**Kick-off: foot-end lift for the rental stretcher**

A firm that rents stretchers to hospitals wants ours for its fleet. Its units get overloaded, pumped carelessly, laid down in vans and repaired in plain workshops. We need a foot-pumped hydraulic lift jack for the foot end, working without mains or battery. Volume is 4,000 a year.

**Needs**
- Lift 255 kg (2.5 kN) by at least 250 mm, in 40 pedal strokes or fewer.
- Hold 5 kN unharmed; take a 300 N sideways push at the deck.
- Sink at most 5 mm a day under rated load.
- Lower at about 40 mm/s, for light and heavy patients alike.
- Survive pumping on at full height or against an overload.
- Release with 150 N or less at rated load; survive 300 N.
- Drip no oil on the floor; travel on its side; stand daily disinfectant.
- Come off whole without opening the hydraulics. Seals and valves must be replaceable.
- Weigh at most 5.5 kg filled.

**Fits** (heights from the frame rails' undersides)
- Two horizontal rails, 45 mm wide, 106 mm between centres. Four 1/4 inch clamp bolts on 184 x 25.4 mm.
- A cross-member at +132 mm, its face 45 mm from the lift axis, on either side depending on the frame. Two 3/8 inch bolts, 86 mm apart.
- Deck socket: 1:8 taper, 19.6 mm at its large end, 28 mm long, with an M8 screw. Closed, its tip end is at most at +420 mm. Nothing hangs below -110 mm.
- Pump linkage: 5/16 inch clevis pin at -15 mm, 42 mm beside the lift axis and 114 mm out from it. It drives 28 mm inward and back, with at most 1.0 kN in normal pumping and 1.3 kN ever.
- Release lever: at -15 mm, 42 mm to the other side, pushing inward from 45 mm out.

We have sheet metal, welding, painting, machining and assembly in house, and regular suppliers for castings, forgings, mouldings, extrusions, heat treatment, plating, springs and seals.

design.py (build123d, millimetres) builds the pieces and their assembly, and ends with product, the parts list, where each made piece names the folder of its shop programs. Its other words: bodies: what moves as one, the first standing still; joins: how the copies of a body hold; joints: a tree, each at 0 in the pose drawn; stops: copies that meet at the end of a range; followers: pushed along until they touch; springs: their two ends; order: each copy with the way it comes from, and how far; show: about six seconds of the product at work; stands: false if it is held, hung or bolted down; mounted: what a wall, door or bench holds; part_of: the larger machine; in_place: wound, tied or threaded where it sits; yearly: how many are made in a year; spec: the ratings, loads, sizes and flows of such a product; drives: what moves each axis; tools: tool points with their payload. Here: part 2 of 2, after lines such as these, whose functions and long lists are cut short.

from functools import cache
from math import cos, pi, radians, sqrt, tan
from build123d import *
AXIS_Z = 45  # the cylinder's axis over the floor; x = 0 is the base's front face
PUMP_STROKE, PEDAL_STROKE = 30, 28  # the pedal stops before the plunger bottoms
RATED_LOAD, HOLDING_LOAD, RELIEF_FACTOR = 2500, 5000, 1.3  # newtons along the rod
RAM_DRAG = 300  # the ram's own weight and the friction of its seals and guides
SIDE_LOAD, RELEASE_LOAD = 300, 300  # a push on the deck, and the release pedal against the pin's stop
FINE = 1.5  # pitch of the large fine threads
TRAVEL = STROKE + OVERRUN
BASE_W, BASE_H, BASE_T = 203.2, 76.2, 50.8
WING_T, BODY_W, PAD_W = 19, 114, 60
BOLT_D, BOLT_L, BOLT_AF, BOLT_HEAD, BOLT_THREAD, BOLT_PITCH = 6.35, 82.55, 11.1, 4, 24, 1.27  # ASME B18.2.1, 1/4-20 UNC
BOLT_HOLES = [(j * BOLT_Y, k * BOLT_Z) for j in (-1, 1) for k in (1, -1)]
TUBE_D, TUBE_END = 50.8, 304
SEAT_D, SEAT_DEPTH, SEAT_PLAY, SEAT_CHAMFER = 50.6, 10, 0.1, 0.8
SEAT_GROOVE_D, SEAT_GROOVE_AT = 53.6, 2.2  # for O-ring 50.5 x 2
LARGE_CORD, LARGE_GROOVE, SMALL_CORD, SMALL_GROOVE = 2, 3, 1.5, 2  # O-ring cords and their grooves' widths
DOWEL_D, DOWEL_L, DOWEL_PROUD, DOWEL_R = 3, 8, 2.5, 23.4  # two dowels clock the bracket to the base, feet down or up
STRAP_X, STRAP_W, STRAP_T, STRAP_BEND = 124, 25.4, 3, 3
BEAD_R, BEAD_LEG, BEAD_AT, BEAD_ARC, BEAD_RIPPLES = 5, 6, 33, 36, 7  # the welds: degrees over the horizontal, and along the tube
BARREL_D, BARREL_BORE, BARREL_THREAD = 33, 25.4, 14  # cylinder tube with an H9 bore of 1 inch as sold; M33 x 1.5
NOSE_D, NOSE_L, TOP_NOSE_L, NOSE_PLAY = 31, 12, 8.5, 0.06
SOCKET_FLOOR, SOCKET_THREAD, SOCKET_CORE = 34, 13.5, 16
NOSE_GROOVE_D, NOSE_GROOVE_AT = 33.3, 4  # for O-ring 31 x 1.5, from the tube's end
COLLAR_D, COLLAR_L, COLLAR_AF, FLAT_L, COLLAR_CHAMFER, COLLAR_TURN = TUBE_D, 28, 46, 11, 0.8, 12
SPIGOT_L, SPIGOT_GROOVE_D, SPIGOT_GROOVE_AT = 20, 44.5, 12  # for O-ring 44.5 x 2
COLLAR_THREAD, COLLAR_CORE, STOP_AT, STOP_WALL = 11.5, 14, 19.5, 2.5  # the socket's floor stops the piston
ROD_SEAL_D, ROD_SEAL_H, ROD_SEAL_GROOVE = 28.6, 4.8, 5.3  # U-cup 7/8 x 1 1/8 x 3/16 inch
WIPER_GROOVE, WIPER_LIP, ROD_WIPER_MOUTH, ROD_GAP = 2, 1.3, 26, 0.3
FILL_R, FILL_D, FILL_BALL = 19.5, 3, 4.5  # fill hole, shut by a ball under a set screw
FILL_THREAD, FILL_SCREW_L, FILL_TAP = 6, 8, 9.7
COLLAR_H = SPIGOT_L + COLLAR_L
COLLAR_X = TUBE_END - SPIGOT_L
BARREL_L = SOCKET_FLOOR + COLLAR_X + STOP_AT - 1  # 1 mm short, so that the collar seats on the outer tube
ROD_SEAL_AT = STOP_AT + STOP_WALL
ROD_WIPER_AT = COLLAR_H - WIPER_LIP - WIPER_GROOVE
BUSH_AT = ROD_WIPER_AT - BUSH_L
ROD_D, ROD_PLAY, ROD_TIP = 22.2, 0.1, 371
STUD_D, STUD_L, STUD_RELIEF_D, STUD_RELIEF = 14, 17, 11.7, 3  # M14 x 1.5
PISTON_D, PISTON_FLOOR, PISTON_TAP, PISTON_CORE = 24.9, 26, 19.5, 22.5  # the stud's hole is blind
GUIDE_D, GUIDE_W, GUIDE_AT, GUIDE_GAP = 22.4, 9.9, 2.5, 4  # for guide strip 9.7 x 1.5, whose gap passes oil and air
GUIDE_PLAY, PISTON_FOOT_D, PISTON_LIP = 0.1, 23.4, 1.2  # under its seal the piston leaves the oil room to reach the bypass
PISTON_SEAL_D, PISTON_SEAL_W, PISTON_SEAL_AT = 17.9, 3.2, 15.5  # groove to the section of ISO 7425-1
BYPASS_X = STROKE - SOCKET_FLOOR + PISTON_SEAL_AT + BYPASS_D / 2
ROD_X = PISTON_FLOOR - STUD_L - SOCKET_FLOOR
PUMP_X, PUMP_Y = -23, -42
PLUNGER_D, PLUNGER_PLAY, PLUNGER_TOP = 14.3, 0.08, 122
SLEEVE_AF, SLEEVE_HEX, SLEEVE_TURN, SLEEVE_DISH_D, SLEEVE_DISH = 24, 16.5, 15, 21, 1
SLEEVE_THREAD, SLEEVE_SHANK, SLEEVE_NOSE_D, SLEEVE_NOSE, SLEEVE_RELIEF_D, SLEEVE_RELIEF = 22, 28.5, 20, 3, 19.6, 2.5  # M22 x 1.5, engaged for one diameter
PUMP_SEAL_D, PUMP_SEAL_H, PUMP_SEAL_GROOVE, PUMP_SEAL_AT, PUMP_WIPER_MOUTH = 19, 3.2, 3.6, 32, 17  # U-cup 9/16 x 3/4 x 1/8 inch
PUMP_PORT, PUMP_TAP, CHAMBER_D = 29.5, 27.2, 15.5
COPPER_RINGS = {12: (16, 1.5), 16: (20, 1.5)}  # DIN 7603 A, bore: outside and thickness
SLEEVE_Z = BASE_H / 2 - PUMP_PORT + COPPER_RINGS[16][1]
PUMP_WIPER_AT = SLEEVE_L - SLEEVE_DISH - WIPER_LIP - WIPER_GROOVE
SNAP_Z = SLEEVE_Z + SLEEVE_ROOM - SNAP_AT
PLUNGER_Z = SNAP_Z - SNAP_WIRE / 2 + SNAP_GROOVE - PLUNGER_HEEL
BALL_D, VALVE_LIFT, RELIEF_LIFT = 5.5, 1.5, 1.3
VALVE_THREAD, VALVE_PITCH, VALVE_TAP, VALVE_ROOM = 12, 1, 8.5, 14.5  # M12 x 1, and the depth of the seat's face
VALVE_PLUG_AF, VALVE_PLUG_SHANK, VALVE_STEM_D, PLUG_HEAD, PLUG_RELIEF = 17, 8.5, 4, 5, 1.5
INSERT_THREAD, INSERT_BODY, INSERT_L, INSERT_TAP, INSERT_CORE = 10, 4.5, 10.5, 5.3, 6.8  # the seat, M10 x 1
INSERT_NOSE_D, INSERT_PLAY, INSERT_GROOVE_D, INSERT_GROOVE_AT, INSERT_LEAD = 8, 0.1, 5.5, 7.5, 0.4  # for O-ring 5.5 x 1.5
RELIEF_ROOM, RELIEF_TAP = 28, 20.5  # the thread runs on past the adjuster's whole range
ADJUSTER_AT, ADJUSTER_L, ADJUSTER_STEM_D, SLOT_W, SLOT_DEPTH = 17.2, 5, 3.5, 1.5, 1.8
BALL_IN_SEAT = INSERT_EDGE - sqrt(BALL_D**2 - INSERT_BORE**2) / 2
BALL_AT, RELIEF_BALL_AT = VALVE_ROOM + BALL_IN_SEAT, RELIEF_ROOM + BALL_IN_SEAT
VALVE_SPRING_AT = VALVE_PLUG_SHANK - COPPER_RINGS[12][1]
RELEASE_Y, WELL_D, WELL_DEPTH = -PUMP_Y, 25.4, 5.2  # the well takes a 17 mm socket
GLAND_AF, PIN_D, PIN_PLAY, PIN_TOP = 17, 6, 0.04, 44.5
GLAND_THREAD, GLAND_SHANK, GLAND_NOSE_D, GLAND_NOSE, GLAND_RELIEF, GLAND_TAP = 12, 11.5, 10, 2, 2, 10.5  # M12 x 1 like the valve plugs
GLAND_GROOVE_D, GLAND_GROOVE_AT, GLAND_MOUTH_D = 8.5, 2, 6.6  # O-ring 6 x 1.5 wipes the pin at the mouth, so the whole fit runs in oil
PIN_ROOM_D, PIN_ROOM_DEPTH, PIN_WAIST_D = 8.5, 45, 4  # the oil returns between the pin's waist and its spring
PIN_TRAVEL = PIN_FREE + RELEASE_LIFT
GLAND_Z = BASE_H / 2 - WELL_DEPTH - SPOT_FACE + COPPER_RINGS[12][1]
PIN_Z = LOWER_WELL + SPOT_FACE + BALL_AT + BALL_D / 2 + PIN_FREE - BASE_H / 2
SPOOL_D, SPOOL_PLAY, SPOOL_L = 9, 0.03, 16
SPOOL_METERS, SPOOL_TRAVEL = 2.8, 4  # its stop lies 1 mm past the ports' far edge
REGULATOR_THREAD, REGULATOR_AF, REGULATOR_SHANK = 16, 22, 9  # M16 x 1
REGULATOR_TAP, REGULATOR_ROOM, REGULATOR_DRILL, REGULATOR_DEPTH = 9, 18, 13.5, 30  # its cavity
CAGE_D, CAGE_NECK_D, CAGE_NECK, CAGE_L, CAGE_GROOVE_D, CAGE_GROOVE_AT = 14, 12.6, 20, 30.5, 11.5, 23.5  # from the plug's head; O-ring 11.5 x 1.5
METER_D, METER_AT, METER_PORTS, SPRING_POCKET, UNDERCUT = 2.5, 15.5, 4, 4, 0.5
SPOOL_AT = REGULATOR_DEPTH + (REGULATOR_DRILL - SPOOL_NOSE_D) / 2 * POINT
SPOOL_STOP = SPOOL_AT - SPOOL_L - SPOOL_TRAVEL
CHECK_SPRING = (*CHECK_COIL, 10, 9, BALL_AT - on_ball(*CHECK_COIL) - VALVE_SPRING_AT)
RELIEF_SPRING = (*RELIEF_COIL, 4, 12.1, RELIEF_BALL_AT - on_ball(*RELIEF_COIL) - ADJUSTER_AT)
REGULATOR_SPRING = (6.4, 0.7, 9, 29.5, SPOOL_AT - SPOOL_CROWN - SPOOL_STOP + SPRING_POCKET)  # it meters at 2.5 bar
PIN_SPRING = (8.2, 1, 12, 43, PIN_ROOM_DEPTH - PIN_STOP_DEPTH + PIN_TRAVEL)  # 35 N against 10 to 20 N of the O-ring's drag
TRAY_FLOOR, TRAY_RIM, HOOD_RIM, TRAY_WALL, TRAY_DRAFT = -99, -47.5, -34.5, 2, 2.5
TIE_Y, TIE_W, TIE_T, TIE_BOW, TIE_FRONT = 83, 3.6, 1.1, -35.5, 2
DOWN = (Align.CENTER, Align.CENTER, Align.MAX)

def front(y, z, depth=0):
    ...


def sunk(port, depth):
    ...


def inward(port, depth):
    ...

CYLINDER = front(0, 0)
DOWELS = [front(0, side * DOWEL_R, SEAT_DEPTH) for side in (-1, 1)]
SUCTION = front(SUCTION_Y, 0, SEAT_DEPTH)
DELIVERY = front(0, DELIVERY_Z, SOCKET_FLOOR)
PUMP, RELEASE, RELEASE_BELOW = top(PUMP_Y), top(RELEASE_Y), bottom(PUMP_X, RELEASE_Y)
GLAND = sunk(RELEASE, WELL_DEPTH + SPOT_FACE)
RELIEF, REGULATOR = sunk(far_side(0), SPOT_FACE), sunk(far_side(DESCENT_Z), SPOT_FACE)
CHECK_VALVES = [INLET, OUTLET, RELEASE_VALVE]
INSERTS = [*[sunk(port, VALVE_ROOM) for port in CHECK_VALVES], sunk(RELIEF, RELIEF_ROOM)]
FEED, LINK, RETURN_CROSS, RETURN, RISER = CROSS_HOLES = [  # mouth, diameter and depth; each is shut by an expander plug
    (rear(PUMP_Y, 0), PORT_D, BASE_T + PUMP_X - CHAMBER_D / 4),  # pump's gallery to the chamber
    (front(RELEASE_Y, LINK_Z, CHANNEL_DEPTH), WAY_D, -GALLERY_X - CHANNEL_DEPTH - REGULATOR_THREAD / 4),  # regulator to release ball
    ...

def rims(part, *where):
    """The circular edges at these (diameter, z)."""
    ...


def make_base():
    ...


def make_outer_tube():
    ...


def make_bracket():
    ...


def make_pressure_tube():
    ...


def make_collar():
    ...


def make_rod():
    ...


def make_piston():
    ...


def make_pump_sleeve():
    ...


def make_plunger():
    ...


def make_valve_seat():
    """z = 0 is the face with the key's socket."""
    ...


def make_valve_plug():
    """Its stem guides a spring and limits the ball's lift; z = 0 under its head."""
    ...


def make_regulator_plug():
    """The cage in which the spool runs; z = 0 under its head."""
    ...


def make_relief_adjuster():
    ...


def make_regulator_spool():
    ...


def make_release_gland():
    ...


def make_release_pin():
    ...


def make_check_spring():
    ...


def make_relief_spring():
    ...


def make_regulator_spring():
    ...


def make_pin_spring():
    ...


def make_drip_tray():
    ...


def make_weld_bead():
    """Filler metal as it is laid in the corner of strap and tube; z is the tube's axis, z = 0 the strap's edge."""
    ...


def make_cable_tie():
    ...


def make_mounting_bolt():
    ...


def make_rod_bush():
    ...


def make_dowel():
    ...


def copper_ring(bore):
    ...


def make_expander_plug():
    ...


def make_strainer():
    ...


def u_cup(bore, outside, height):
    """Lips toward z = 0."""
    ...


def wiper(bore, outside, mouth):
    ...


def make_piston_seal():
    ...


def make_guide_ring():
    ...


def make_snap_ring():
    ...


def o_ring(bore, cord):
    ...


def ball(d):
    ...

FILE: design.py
def make_fill_screw():
    with BuildPart() as screw:
        Cylinder(FILL_THREAD / 2, FILL_SCREW_L, align=DOWN)
        chamfer(rims(screw, (FILL_THREAD, -FILL_SCREW_L)), 0.6)
        with BuildSketch():
            RegularPolygon(FILL_THREAD / 4, 6, major_radius=False)
        extrude(amount=-3.1, mode=Mode.SUBTRACT)
    return screw.part


JACK = Pos(0, 0, AXIS_Z)
AT_COLLAR = JACK * front(0, 0, -COLLAR_X) * Rot(0, 0, -COLLAR_TURN)
AT_SLEEVE = JACK * Pos(PUMP_X, PUMP_Y, SLEEVE_Z) * Rot(0, 0, SLEEVE_TURN)
AT_PISTON = JACK * front(0, 0, SOCKET_FLOOR)
AT_GLAND = JACK * Pos(PUMP_X, RELEASE_Y, GLAND_Z)
AT_REGULATOR = JACK * sunk(REGULATOR, -COPPER_RINGS[16][1])

if __name__ == "__main__":
    valve_ball, valve_seat, valve_plug, check_spring = ball(BALL_D), make_valve_seat(), make_valve_plug(), make_check_spring()
    ring_12, ring_16, expander, dowel = copper_ring(12), copper_ring(16), make_expander_plug(), make_dowel()
    seat_seal, bolt, tie, bead = o_ring(INSERT_GROOVE_D, SMALL_CORD), make_mounting_bolt(), make_cable_tie(), make_weld_bead()
    assembly = Compound(children=[
        JACK * make_base(),  # Base-1
        JACK * front(0, 0, SEAT_DEPTH) * make_outer_tube(),  # Outer tube-1
        *[JACK * sunk(place, DOWEL_L - DOWEL_PROUD) * dowel for place in DOWELS],  # Dowel
        JACK * Pos(STRAP_X, 0, 0) * make_bracket(),  # Bracket-1
        *[JACK * Pos(STRAP_X, 0, 0) * Rot(side * (90 - BEAD_AT), 0, 0) * Rot(0, 0, end) * Location((STRAP_W / 2, 0, 0), (0, 90, 180)) * bead for side in (1, -1) for end in (0, 180)],  # Weld bead
        AT_PISTON * make_pressure_tube(),  # Pressure tube-1
        AT_COLLAR * make_collar(),  # Collar-1
        AT_COLLAR * Pos(0, 0, BUSH_AT) * make_rod_bush(),  # Rod bush-1
        AT_COLLAR * Pos(0, 0, ROD_SEAL_AT + ROD_SEAL_GROOVE - ROD_SEAL_H) * u_cup(ROD_D, ROD_SEAL_D, ROD_SEAL_H),  # Rod seal-1
        AT_COLLAR * Pos(0, 0, ROD_WIPER_AT) * wiper(ROD_D, ROD_SEAL_D, ROD_WIPER_MOUTH),  # Rod wiper-1
        AT_COLLAR * Pos(0, 0, SPIGOT_GROOVE_AT + LARGE_GROOVE / 2) * o_ring(SPIGOT_GROOVE_D, LARGE_CORD),  # Collar seal-1
        AT_COLLAR * Pos(0, FILL_R, COLLAR_H - FILL_SCREW_L - FILL_BALL / 2) * ball(FILL_BALL),  # Fill ball-1
        AT_COLLAR * Pos(0, FILL_R, COLLAR_H) * make_fill_screw(),  # Fill screw-1
        AT_PISTON * Pos(0, 0, NOSE_GROOVE_AT + SMALL_GROOVE / 2) * o_ring(NOSE_D, SMALL_CORD),  # Pressure tube seal-1
        JACK * front(0, 0, SEAT_GROOVE_AT + LARGE_GROOVE / 2) * o_ring(SEAT_D - SEAT_PLAY, LARGE_CORD),  # Base seal-1
        JACK * front(0, 0, -ROD_X) * make_rod(),  # Rod-1
        AT_PISTON * make_piston(),  # Piston-1
        AT_PISTON * Pos(0, 0, GUIDE_AT + GUIDE_PLAY) * make_guide_ring(),  # Guide ring-1
        AT_PISTON * Pos(0, 0, PISTON_SEAL_AT + GUIDE_PLAY) * make_piston_seal(),  # Piston seal-1
        AT_SLEEVE * make_pump_sleeve(),  # Pump sleeve-1
        *[JACK * port * ring_16 for port in (sunk(PUMP, PUMP_PORT), REGULATOR)],  # Copper ring 16
        AT_SLEEVE * Pos(0, 0, PUMP_SEAL_AT + PUMP_SEAL_GROOVE - PUMP_SEAL_H) * u_cup(PLUNGER_D, PUMP_SEAL_D, PUMP_SEAL_H),  # Plunger seal-1
        AT_SLEEVE * Pos(0, 0, PUMP_WIPER_AT) * wiper(PLUNGER_D, PUMP_SEAL_D, PUMP_WIPER_MOUTH),  # Plunger wiper-1
        JACK * Pos(PUMP_X, PUMP_Y, PLUNGER_Z) * make_plunger(),  # Plunger-1
        JACK * Pos(PUMP_X, PUMP_Y, SNAP_Z) * make_snap_ring(),  # Snap ring-1
        *[JACK * place * valve_seat for place in INSERTS],  # Valve seat
        *[JACK * sunk(place, INSERT_GROOVE_AT + SMALL_GROOVE / 2) * seat_seal for place in INSERTS],  # Seat seal
        *[JACK * sunk(place, BALL_IN_SEAT) * valve_ball for place in INSERTS],  # Valve ball
        *[JACK * inward(port, VALVE_SPRING_AT) * check_spring for port in CHECK_VALVES],  # Check spring
        *[JACK * sunk(port, -COPPER_RINGS[12][1]) * valve_plug for port in (*CHECK_VALVES, RELIEF)],  # Valve plug
        *[JACK * port * ring_12 for port in (*CHECK_VALVES, RELIEF, GLAND)],  # Copper ring 12
        JACK * inward(RELIEF, ADJUSTER_AT) * make_relief_spring(),  # Relief spring-1
        JACK * sunk(RELIEF, ADJUSTER_AT) * make_relief_adjuster(),  # Relief adjuster-1
        JACK * sunk(REGULATOR, SPOOL_AT) * make_regulator_spool(),  # Regulator spool-1
        JACK * inward(REGULATOR, SPOOL_STOP - SPRING_POCKET) * make_regulator_spring(),  # Regulator spring-1
        AT_REGULATOR * make_regulator_plug(),  # Regulator plug-1
        AT_REGULATOR * Pos(0, 0, -CAGE_GROOVE_AT - SMALL_GROOVE / 2) * o_ring(CAGE_GROOVE_D, SMALL_CORD),  # Regulator seal-1
        *[JACK * mouth * expander for mouth, d, depth in CROSS_HOLES],  # Expander plug
        JACK * SUCTION * make_strainer(),  # Strainer-1
        AT_GLAND * make_release_gland(),  # Release gland-1
        JACK * Pos(PUMP_X, RELEASE_Y, PIN_Z) * make_release_pin(),  # Release pin-1
        AT_GLAND * Pos(0, 0, GLAND_GROOVE_AT + SMALL_GROOVE / 2) * o_ring(PIN_D, SMALL_CORD),  # Pin seal-1
        JACK * sunk(RELEASE, PIN_ROOM_DEPTH) * make_pin_spring(),  # Pin spring-1
        *[JACK * inward(front(y, z), WING_T) * bolt for y, z in BOLT_HOLES],  # Mounting bolt
        JACK * make_drip_tray(),  # Drip tray-1
        *[JACK * Pos(0, side * TIE_Y, 0) * tie for side in (-1, 1)],  # Cable tie
    ])


def spot(place):
    return [round(v, 3) for v in place.position]


def way(port):
    """The direction out of a port."""
    return [round(v) for v in port.z_axis.direction]


def male(d, pitch, z0, z1):
    return {"male": True, "d": d, "pitch": pitch, "from": [0, 0, z0], "to": [0, 0, z1]}


def female(d, pitch, mouth, depth):
    return {"male": False, "d": d, "pitch": pitch, "from": spot(mouth), "to": spot(sunk(mouth, depth))}


def made(folder, material, finish, *threads):
    return {"folder": folder, "material": material, "finish": finish, **({"threads": list(threads)} if threads else {})}


def bought(name, material, finish, grams, **more):
    return {"bought": name, "material": material, "finish": finish, "grams": grams, **more}


def put(names, towards, travel):
    return {"put": [names] if isinstance(names, str) else names, "from": towards, "travel": travel}


def slide(name, body, place, axis, travel, **more):
    return {"name": name, "type": "slide", "on": "frame", "moves": body, "at": spot(JACK * place), "axis": axis, "range": [0, travel], **more}


def stops(joint, travel, start, end):
    return [{"joint": joint, "at": 0, "between": start}, {"joint": joint, "at": travel, "between": end}]


def spring(copy, port, depth, body, length):
    return {"copy": copy, "from": ["frame", spot(JACK * sunk(port, depth))], "to": [body, spot(JACK * sunk(port, depth + length))]}


PISTON_AREA, PUMP_RATIO = pi * BARREL_BORE**2 / 4, (PLUNGER_D / BARREL_BORE) ** 2
RATED_PUSH = RATED_LOAD + RAM_DRAG
PEAK_PUSH = round(RATED_PUSH * RELIEF_FACTOR)
WORKING_BAR, RELIEF_BAR, HOLDING_BAR = (round(10 * newtons / PISTON_AREA) for newtons in (RATED_PUSH, PEAK_PUSH, HOLDING_LOAD))
PLUNGER_LOAD = round(PEAK_PUSH * PUMP_RATIO)
LIFT_A_STROKE = PEDAL_STROKE * PUMP_RATIO
SHOW_STROKES = 17
BEADS = [f"Weld bead-{n}" for n in (1, 2, 3, 4)]
VALVES = ["inlet", "outlet", "release"]
IN_RESERVOIR, IN_CYLINDER = [STRAP_X, 0, AXIS_Z - FILL_R], spot(JACK * sunk(DELIVERY, 1))
IN_PUMP, AT_BYPASS = [PUMP_X, PUMP_Y, AXIS_Z], [BYPASS_X, 0, AXIS_Z - FILL_R]
OUT, BACK, ABOVE, BELOW, FAR, NEAR = [1, 0, 0], [-1, 0, 0], [0, 0, 1], [0, 0, -1], [0, 1, 0], [0, -1, 0]
ALUMINIUM, FREE_CUTTING = "aluminium 6061-T6", "free-cutting steel 11SMnPb30"

product = {
    "name": "Hydraulic lift jack for the foot end of a hospital stretcher",
    "yearly": 4000,
    "part_of": "hospital stretcher",
    "stands": False,
    "mounted": ["Base-1", "Bracket-1"],
    "pieces": {
        "Base": made(
            "base", ALUMINIUM, "aluminium",
            female(BARREL_D, FINE, sunk(CYLINDER, SEAT_DEPTH), SOCKET_THREAD), female(SLEEVE_THREAD, FINE, PUMP, PUMP_TAP),
            female(GLAND_THREAD, VALVE_PITCH, GLAND, GLAND_TAP), female(REGULATOR_THREAD, VALVE_PITCH, REGULATOR, REGULATOR_TAP),
            female(VALVE_THREAD, VALVE_PITCH, RELIEF, RELIEF_TAP), *[female(VALVE_THREAD, VALVE_PITCH, port, VALVE_TAP) for port in CHECK_VALVES],
            *[female(INSERT_THREAD, VALVE_PITCH, place, INSERT_TAP) for place in INSERTS],
        ),
        "Outer tube": made("outer_tube", "mild steel S235", "black paint"),
        "Bracket": made("bracket", "mild steel S235", "black paint"),
        "Pressure tube": made(
            "pressure_tube", "structural steel S355", "steel",
            male(BARREL_D, FINE, NOSE_L, NOSE_L + BARREL_THREAD), male(BARREL_D, FINE, BARREL_L - TOP_NOSE_L, BARREL_L - TOP_NOSE_L - BARREL_THREAD),
        ),
        "Collar": made("collar", ALUMINIUM, "aluminium", female(BARREL_D, FINE, Rot(180, 0, 0), COLLAR_THREAD), female(FILL_THREAD, 1, Pos(0, FILL_R, COLLAR_H), FILL_TAP)),
        "Rod": made("rod", "steel C45", "chrome", male(STUD_D, FINE, 0, STUD_L - STUD_RELIEF)),
        "Piston": made("piston", FREE_CUTTING, "steel", female(STUD_D, FINE, Pos(0, 0, PISTON_FLOOR), PISTON_TAP)),
        "Pump sleeve": made("pump_sleeve", FREE_CUTTING, "zinc steel", male(SLEEVE_THREAD, FINE, SLEEVE_NOSE, SLEEVE_SHANK - SLEEVE_RELIEF)),  # zinc-nickel outside, its bore masked
        "Plunger": made("plunger", "steel C45", "chrome"),
        "Valve seat": made("valve_seat", "alloy steel 42CrMo4", "steel", male(INSERT_THREAD, VALVE_PITCH, -INSERT_BODY, 0)),
        "Valve plug": made("valve_plug", FREE_CUTTING, "zinc steel", male(VALVE_THREAD, VALVE_PITCH, -VALVE_PLUG_SHANK, -PLUG_RELIEF)),
        "Regulator plug": made("regulator_plug", FREE_CUTTING, "zinc steel", male(REGULATOR_THREAD, VALVE_PITCH, -REGULATOR_SHANK, -PLUG_RELIEF)),
        "Regulator spool": made("regulator_spool", "steel C45", "steel"),
        "Relief adjuster": made("relief_adjuster", FREE_CUTTING, "steel", male(VALVE_THREAD, VALVE_PITCH, 0, ADJUSTER_L)),
        "Release gland": made("release_gland", "brass C360", "brass", male(GLAND_THREAD, VALVE_PITCH, GLAND_NOSE - GLAND_SHANK, -GLAND_RELIEF)),
        "Release pin": made("release_pin", "stainless steel 420", "blackened steel"),
        "Check spring": made("check_spring", "spring steel", "steel"),
        "Relief spring": made("relief_spring", "spring steel", "steel"),
        "Regulator spring": made("regulator_spring", "spring steel", "steel"),
        "Pin spring": made("pin_spring", "spring steel", "steel"),
        "Drip tray": made("drip_tray", "PP", "#cfbca8 plastic"),
        "Mounting bolt": bought("hexagon bolt 1/4-20 UNC x 3 1/4, grade 5", "steel", "zinc steel", 23, hosted=True, threads=[male(BOLT_D, BOLT_PITCH, BOLT_THREAD - BOLT_L, -BOLT_L)]),
        "Weld bead": bought("MIG filler wire ER70S-6, as laid and coated with the tube", "mild steel S235", "black paint", 2),  # only the wire is bought; the welder lays the bead
        "Cable tie": bought("cable tie 3.6 x 300, tail cut off", "PA6", "#ece8dc plastic", 1, flexible=True),
        "Rod bush": bought("sleeve bearing 7/8 x 1 x 5/8 inch, oil-impregnated bronze SAE 841", "sintered bronze", "bronze", 13),
        "Piston seal": bought("piston seal for a 1 inch bore, polyurethane face ring 55 Shore D on an O-ring", "TPU", "black rubber", 0.8),
        "Rod seal": bought("U-cup rod seal 7/8 x 1 1/8 x 3/16 inch, polyurethane", "TPU", "black rubber", 1.2),
        "Rod wiper": bought("rod wiper 7/8 x 1 1/8 inch, polyurethane", "TPU", "black rubber", 0.7),
        "Plunger seal": bought("U-cup rod seal 9/16 x 3/4 x 1/8 inch, polyurethane", "TPU", "black rubber", 0.4),
        "Plunger wiper": bought("rod wiper 9/16 x 3/4 inch, polyurethane", "TPU", "black rubber", 0.3),
        "Base seal": {"bought": "ORING 50.5x2", "material": "rubber NBR"},
        "Collar seal": {"bought": "ORING 44.5x2", "material": "rubber NBR"},
        "Pressure tube seal": {"bought": "ORING 31x1.5", "material": "rubber NBR"},
        "Pin seal": {"bought": "ORING 6x1.5", "material": "rubber NBR"},
        "Seat seal": {"bought": "ORING 5.5x1.5", "material": "rubber NBR"},
        "Regulator seal": {"bought": "ORING 11.5x1.5", "material": "rubber NBR"},
        "Guide ring": bought("guide strip 9.7 x 1.5, bronze-filled PTFE, cut for a 1 inch bore", "PTFE", "#6b5a3c plastic", 3, flexible=True),
        "Snap ring": bought("round wire snap ring DIN 7993 A 14", "spring steel", "blackened steel", 0.25, flexible=True),
        "Dowel": {"bought": "ISO2338 3x8"},
        "Valve ball": {"bought": "BALL 5.5"},  # ISO 3290 grade G10; it shuts on its seat's ground and coined edge
        "Fill ball": {"bought": "BALL 4.5"},
        "Fill screw": bought("set screw ISO 4026 M6 x 8, stainless steel A2", "stainless steel 304", "stainless steel", 1.3, threads=[male(FILL_THREAD, 1, -FILL_SCREW_L, 0)]),
        "Copper ring 12": bought("sealing washer DIN 7603 A 12 x 16 x 1.5", "copper", "copper", 1.2),
        "Copper ring 16": bought("sealing washer DIN 7603 A 16 x 20 x 1.5", "copper", "copper", 1.5),
        "Expander plug": bought("expander sealing plug 6 x 6.5, 350 bar", "steel", "zinc steel", 1.2),
        "Strainer": bought("press-in gauze strainer 6 x 5, 150 um", "stainless steel 304", "stainless steel", 0.5),
    },
    "bodies": {
        "frame": ["Base-1"],
        "ram": ["Rod-1", "Piston-1", "Guide ring-1", "Piston seal-1"],
        "plunger": ["Plunger-1", "Snap ring-1"],
        "release pin": ["Release pin-1"],
        **{f"{name} ball": [f"Valve ball-{n}"] for n, name in enumerate([*VALVES, "relief"], 1)},
        "spool": ["Regulator spool-1"],
    },
    "joins": [
        ["Bracket-1", "Outer tube-1", "weld"],  # four MIG fillets on the strap's edges
        *[[bead, piece, "weld"] for bead in BEADS for piece in ("Bracket-1", "Outer tube-1")],
        ["Rod bush-1", "Collar-1", "press"],
        ["Strainer-1", "Base-1", "press"],
        *[[f"Dowel-{n}", "Base-1", "press"] for n in (1, 2)],
        *[[f"Expander plug-{n}", "Base-1", "press"] for n in (1, 2, 3, 4, 5)],  # each is slid in, and grips and seals once its ball is driven home
        ["Piston-1", "Rod-1", "glue"],  # anaerobic threadlocker, high strength
        ["Pressure tube-1", "Base-1", "glue"], ["Collar-1", "Pressure tube-1", "glue"], ["Relief adjuster-1", "Base-1", "glue"],  # medium strength, which lets go without heat
        *[[f"Cable tie-{n}", "Drip tray-1", "tie"] for n in (1, 2)],
    ],
    "joints": [
        slide("lift", "ram", front(0, 0, -TUBE_END), OUT, TRAVEL),
        slide("pump", "plunger", PUMP, BELOW, PUMP_STROKE, holds_by=["Plunger seal-1", "Plunger-1"]),  # the stretcher's pedal linkage works it both ways
        slide("release", "release pin", RELEASE, BELOW, PIN_TRAVEL),
        *[slide(f"{name} valve", f"{name} ball", sunk(port, BALL_AT), way(port), VALVE_LIFT) for name, port in zip(VALVES, CHECK_VALVES)],
        slide("relief valve", "relief ball", sunk(RELIEF, RELIEF_BALL_AT), FAR, RELIEF_LIFT),
        slide("regulator", "spool", sunk(REGULATOR, SPOOL_AT - SPOOL_L / 2), FAR, SPOOL_TRAVEL),
    ],
    "stops": [
        *stops("lift", TRAVEL, ["Piston-1", "Base-1"], ["Piston-1", "Collar-1"]),
        *stops("pump", PUMP_STROKE, ["Snap ring-1", "Pump sleeve-1"], ["Plunger-1", "Base-1"]),
        *stops("release", PIN_TRAVEL, ["Release pin-1", "Release gland-1"], ["Release pin-1", "Base-1"]),
        *[stop for n, name in enumerate(VALVES, 1) for stop in stops(f"{name} valve", VALVE_LIFT, [f"Valve ball-{n}", f"Valve seat-{n}"], [f"Valve ball-{n}", f"Valve plug-{n}"])],
        *stops("relief valve", RELIEF_LIFT, ["Valve ball-4", "Valve seat-4"], ["Valve ball-4", "Relief adjuster-1"]),
        *stops("regulator", SPOOL_TRAVEL, ["Regulator spool-1", "Base-1"], ["Regulator spool-1", "Regulator plug-1"]),
    ],
    "followers": [{"joint": "release valve", "between": ["Valve ball-3", "Release pin-1"], "toward": -1}],
    "springs": [
        *[spring(f"Check spring-{n}", port, VALVE_SPRING_AT, f"{name} ball", CHECK_SPRING[-1]) for n, (name, port) in enumerate(zip(VALVES, CHECK_VALVES), 1)],
        spring("Relief spring-1", RELIEF, ADJUSTER_AT, "relief ball", RELIEF_SPRING[-1]),
        spring("Regulator spring-1", REGULATOR, SPOOL_STOP - SPRING_POCKET, "spool", REGULATOR_SPRING[-1]),
        spring("Pin spring-1", RELEASE, PIN_ROOM_DEPTH, "release pin", -PIN_SPRING[-1]),
    ],
    # The drive is the cylinder itself: 55 bar under the piston, from 890 N on the plunger, lift the rated load and the ram; the relief valve sets the peak.
    # It has no controller, and pushes only: up 8.9 mm a pedal stroke, down under its load at the regulator's 40 mm/s.
    # The speed is that of the descent, and the brake is the seated outlet and release balls
    "drives": [{"joint": "lift", "by": ["Pressure tube-1", "Piston-1"], "rated": RATED_PUSH, "peak": PEAK_PUSH, "speed": 40, "brake": True}],
    "tools": [{"on": "Rod-1", "at": [ROD_TIP, 0, AXIS_Z], "payload_kg": 255}],
    # No rail, cable, board or sensor: the supply is the operator's foot, and 200 cm3 of ISO VG 22 oil carry it.
    #   suction:  reservoir - strainer - inlet ball - pump's gallery - bottom of the chamber
    #   delivery: crown of the chamber - outlet ball - outlet's gallery - cylinder
    #   descent:  cylinder - regulator - release ball - reservoir
    #   relief:   pump's gallery - relief ball (72 bar) - reservoir
    #   bypass:   top of the cylinder, at full stroke - reservoir; it spills air, surplus strokes and oil that has warmed

    # The base is turned so that each port faces up while it is filled. The relief valve is set on the test stand, and then plugged.
    # Torques in N m: seats 4, M12 plugs and gland 20, regulator 35, piston 40, pump sleeve 60, pressure tube 60, collar 80 (12 kN on the outer tube).
    # The jack is filled upright, primed with its release held open, and bled by pumping on at full height; its fill hole is shut at half stroke.
    "order": [
        {"put": ["Base-1"]},
        *[put(f"Expander plug-{n}", way(mouth), 10) for n, (mouth, d, depth) in enumerate(CROSS_HOLES, 1)],
        put(["Strainer-1", "Dowel-1", "Dowel-2"], OUT, 18),
        {"group": "regulator", "steps": [
            {"put": ["Regulator plug-1"]}, put("Copper ring 16-2", NEAR, 35), put("Regulator seal-1", NEAR, 10),
            put("Regulator spring-1", NEAR, 25), put("Regulator spool-1", NEAR, 20),
        ]},
        put("@regulator", FAR, 80),
        *[step for n, port in enumerate((*CHECK_VALVES, RELIEF), 1) for step in (
            {"group": f"seat {n}", "steps": [{"put": [f"Valve seat-{n}"]}, put(f"Seat seal-{n}", way(inward(port, 0)), 5)]},
            put(f"@seat {n}", way(port), 85), put(f"Valve ball-{n}", way(port), 80),
        )],
        *[put(f"Check spring-{n}", way(port), 25) for n, port in enumerate(CHECK_VALVES, 1)],
        put("Relief spring-1", FAR, 75), put("Relief adjuster-1", FAR, 75),
        *[put(f"{piece}-{n}", way(port), 60) for n, port in enumerate((*CHECK_VALVES, RELIEF), 1) for piece in ("Copper ring 12", "Valve plug")],
        put(["Pin spring-1", "Copper ring 12-5", "Copper ring 16-1"], ABOVE, 48),
        {"group": "release", "steps": [{"put": ["Release gland-1"]}, put("Pin seal-1", ABOVE, 6), put("Release pin-1", BELOW, 25)]},
        put("@release", ABOVE, 55),
        {"group": "plunger", "steps": [{"put": ["Plunger-1"]}, put("Snap ring-1", BELOW, 10)]},  # the ring has no room to open inside the sleeve
        {"group": "pump", "steps": [
            {"put": ["Pump sleeve-1"]}, put("Plunger seal-1", ABOVE, 15), put("Plunger wiper-1", ABOVE, 6), put("@plunger", BELOW, 120),
        ]},
        put("@pump", ABOVE, 35),
        put(["Pressure tube seal-1", "Base seal-1"], OUT, 35),
        put("Pressure tube-1", OUT, 40),
        {"group": "ram", "steps": [{"put": ["Rod-1"]}, put("Piston-1", BACK, 60), put("Piston seal-1", BACK, 22), put("Guide ring-1", BACK, 15)]},
        put("@ram", OUT, 345),
        {"group": "reservoir", "steps": [{"put": ["Outer tube-1"]}, put("Bracket-1", ABOVE, 75), {"put": BEADS, "in_place": "poured"}]},  # welded, then coated
        put("@reservoir", OUT, 385),
        {"group": "collar", "steps": [
            {"put": ["Collar-1"]}, put("Rod bush-1", OUT, 22), put("Rod seal-1", BACK, 30), put("Collar seal-1", BACK, 22), put("Rod wiper-1", OUT, 6),
        ]},
        put("@collar", OUT, 95),
        put("Fill ball-1", OUT, 15), put("Fill screw-1", OUT, 10),
        put([f"Mounting bolt-{n}" for n in (1, 2, 3, 4)], BACK, 90),
        put("Drip tray-1", BACK, 50),
        {"put": ["Cable tie-1", "Cable tie-2"], "in_place": "tied"},
    ],
    "show": [
        *[step for n in range(1, SHOW_STROKES + 1) for step in (
            {"move": {"pump": PEDAL_STROKE, "lift": round(n * LIFT_A_STROKE, 1), "outlet valve": VALVE_LIFT, "inlet valve": 0}, "seconds": 0.14},
            {"move": {"pump": 0, "outlet valve": 0, "inlet valve": VALVE_LIFT}, "seconds": 0.12},
        )],
        {"move": {"release": PIN_TRAVEL, "inlet valve": 0, "regulator": SPOOL_METERS}, "seconds": 0.3},
        {"move": {"lift": 0}, "seconds": 1.8, "steady": True},
        {"move": {"release": 0, "regulator": 0}, "seconds": 0.2},
    ],
    "spec": {
        "size": [ROD_TIP - TRAY_FLOOR, BASE_W, None],
        "grams": 4600,
        "flows": [
            {"of": "hydraulic oil", "bar": 1, "in": IN_RESERVOIR, "out": IN_PUMP, "open": {"inlet valve": VALVE_LIFT}, "shut": {"inlet valve": 0}},
            {"of": "hydraulic oil", "bar": WORKING_BAR, "in": IN_PUMP, "out": IN_CYLINDER, "open": {"outlet valve": VALVE_LIFT}, "shut": {"outlet valve": 0}},
            {"of": "hydraulic oil", "bar": WORKING_BAR, "in": IN_CYLINDER, "out": IN_RESERVOIR, "open": {"release": PIN_TRAVEL}, "shut": {"release": 0}},
            {"of": "hydraulic oil", "bar": RELIEF_BAR, "in": IN_PUMP, "out": IN_RESERVOIR, "open": {"relief valve": RELIEF_LIFT}, "shut": {"relief valve": 0}},
            {"of": "hydraulic oil", "bar": WORKING_BAR, "in": IN_CYLINDER, "out": AT_BYPASS, "open": {"lift": TRAVEL}, "shut": {"lift": 0}},
        ],
        "loads": [
            {"on": "Rod-1", "newtons": HOLDING_LOAD, "way": BACK, "at": [ROD_TIP, 0, AXIS_Z]},
            {"on": "Rod-1", "newtons": SIDE_LOAD, "way": FAR, "at": [ROD_TIP, 0, AXIS_Z]},
            {"joint": "pump", "newtons": PLUNGER_LOAD},
            {"joint": "release", "newtons": RELEASE_LOAD},
            {"in": "Pressure tube-1", "bar": HOLDING_BAR},
        ],
    },
}
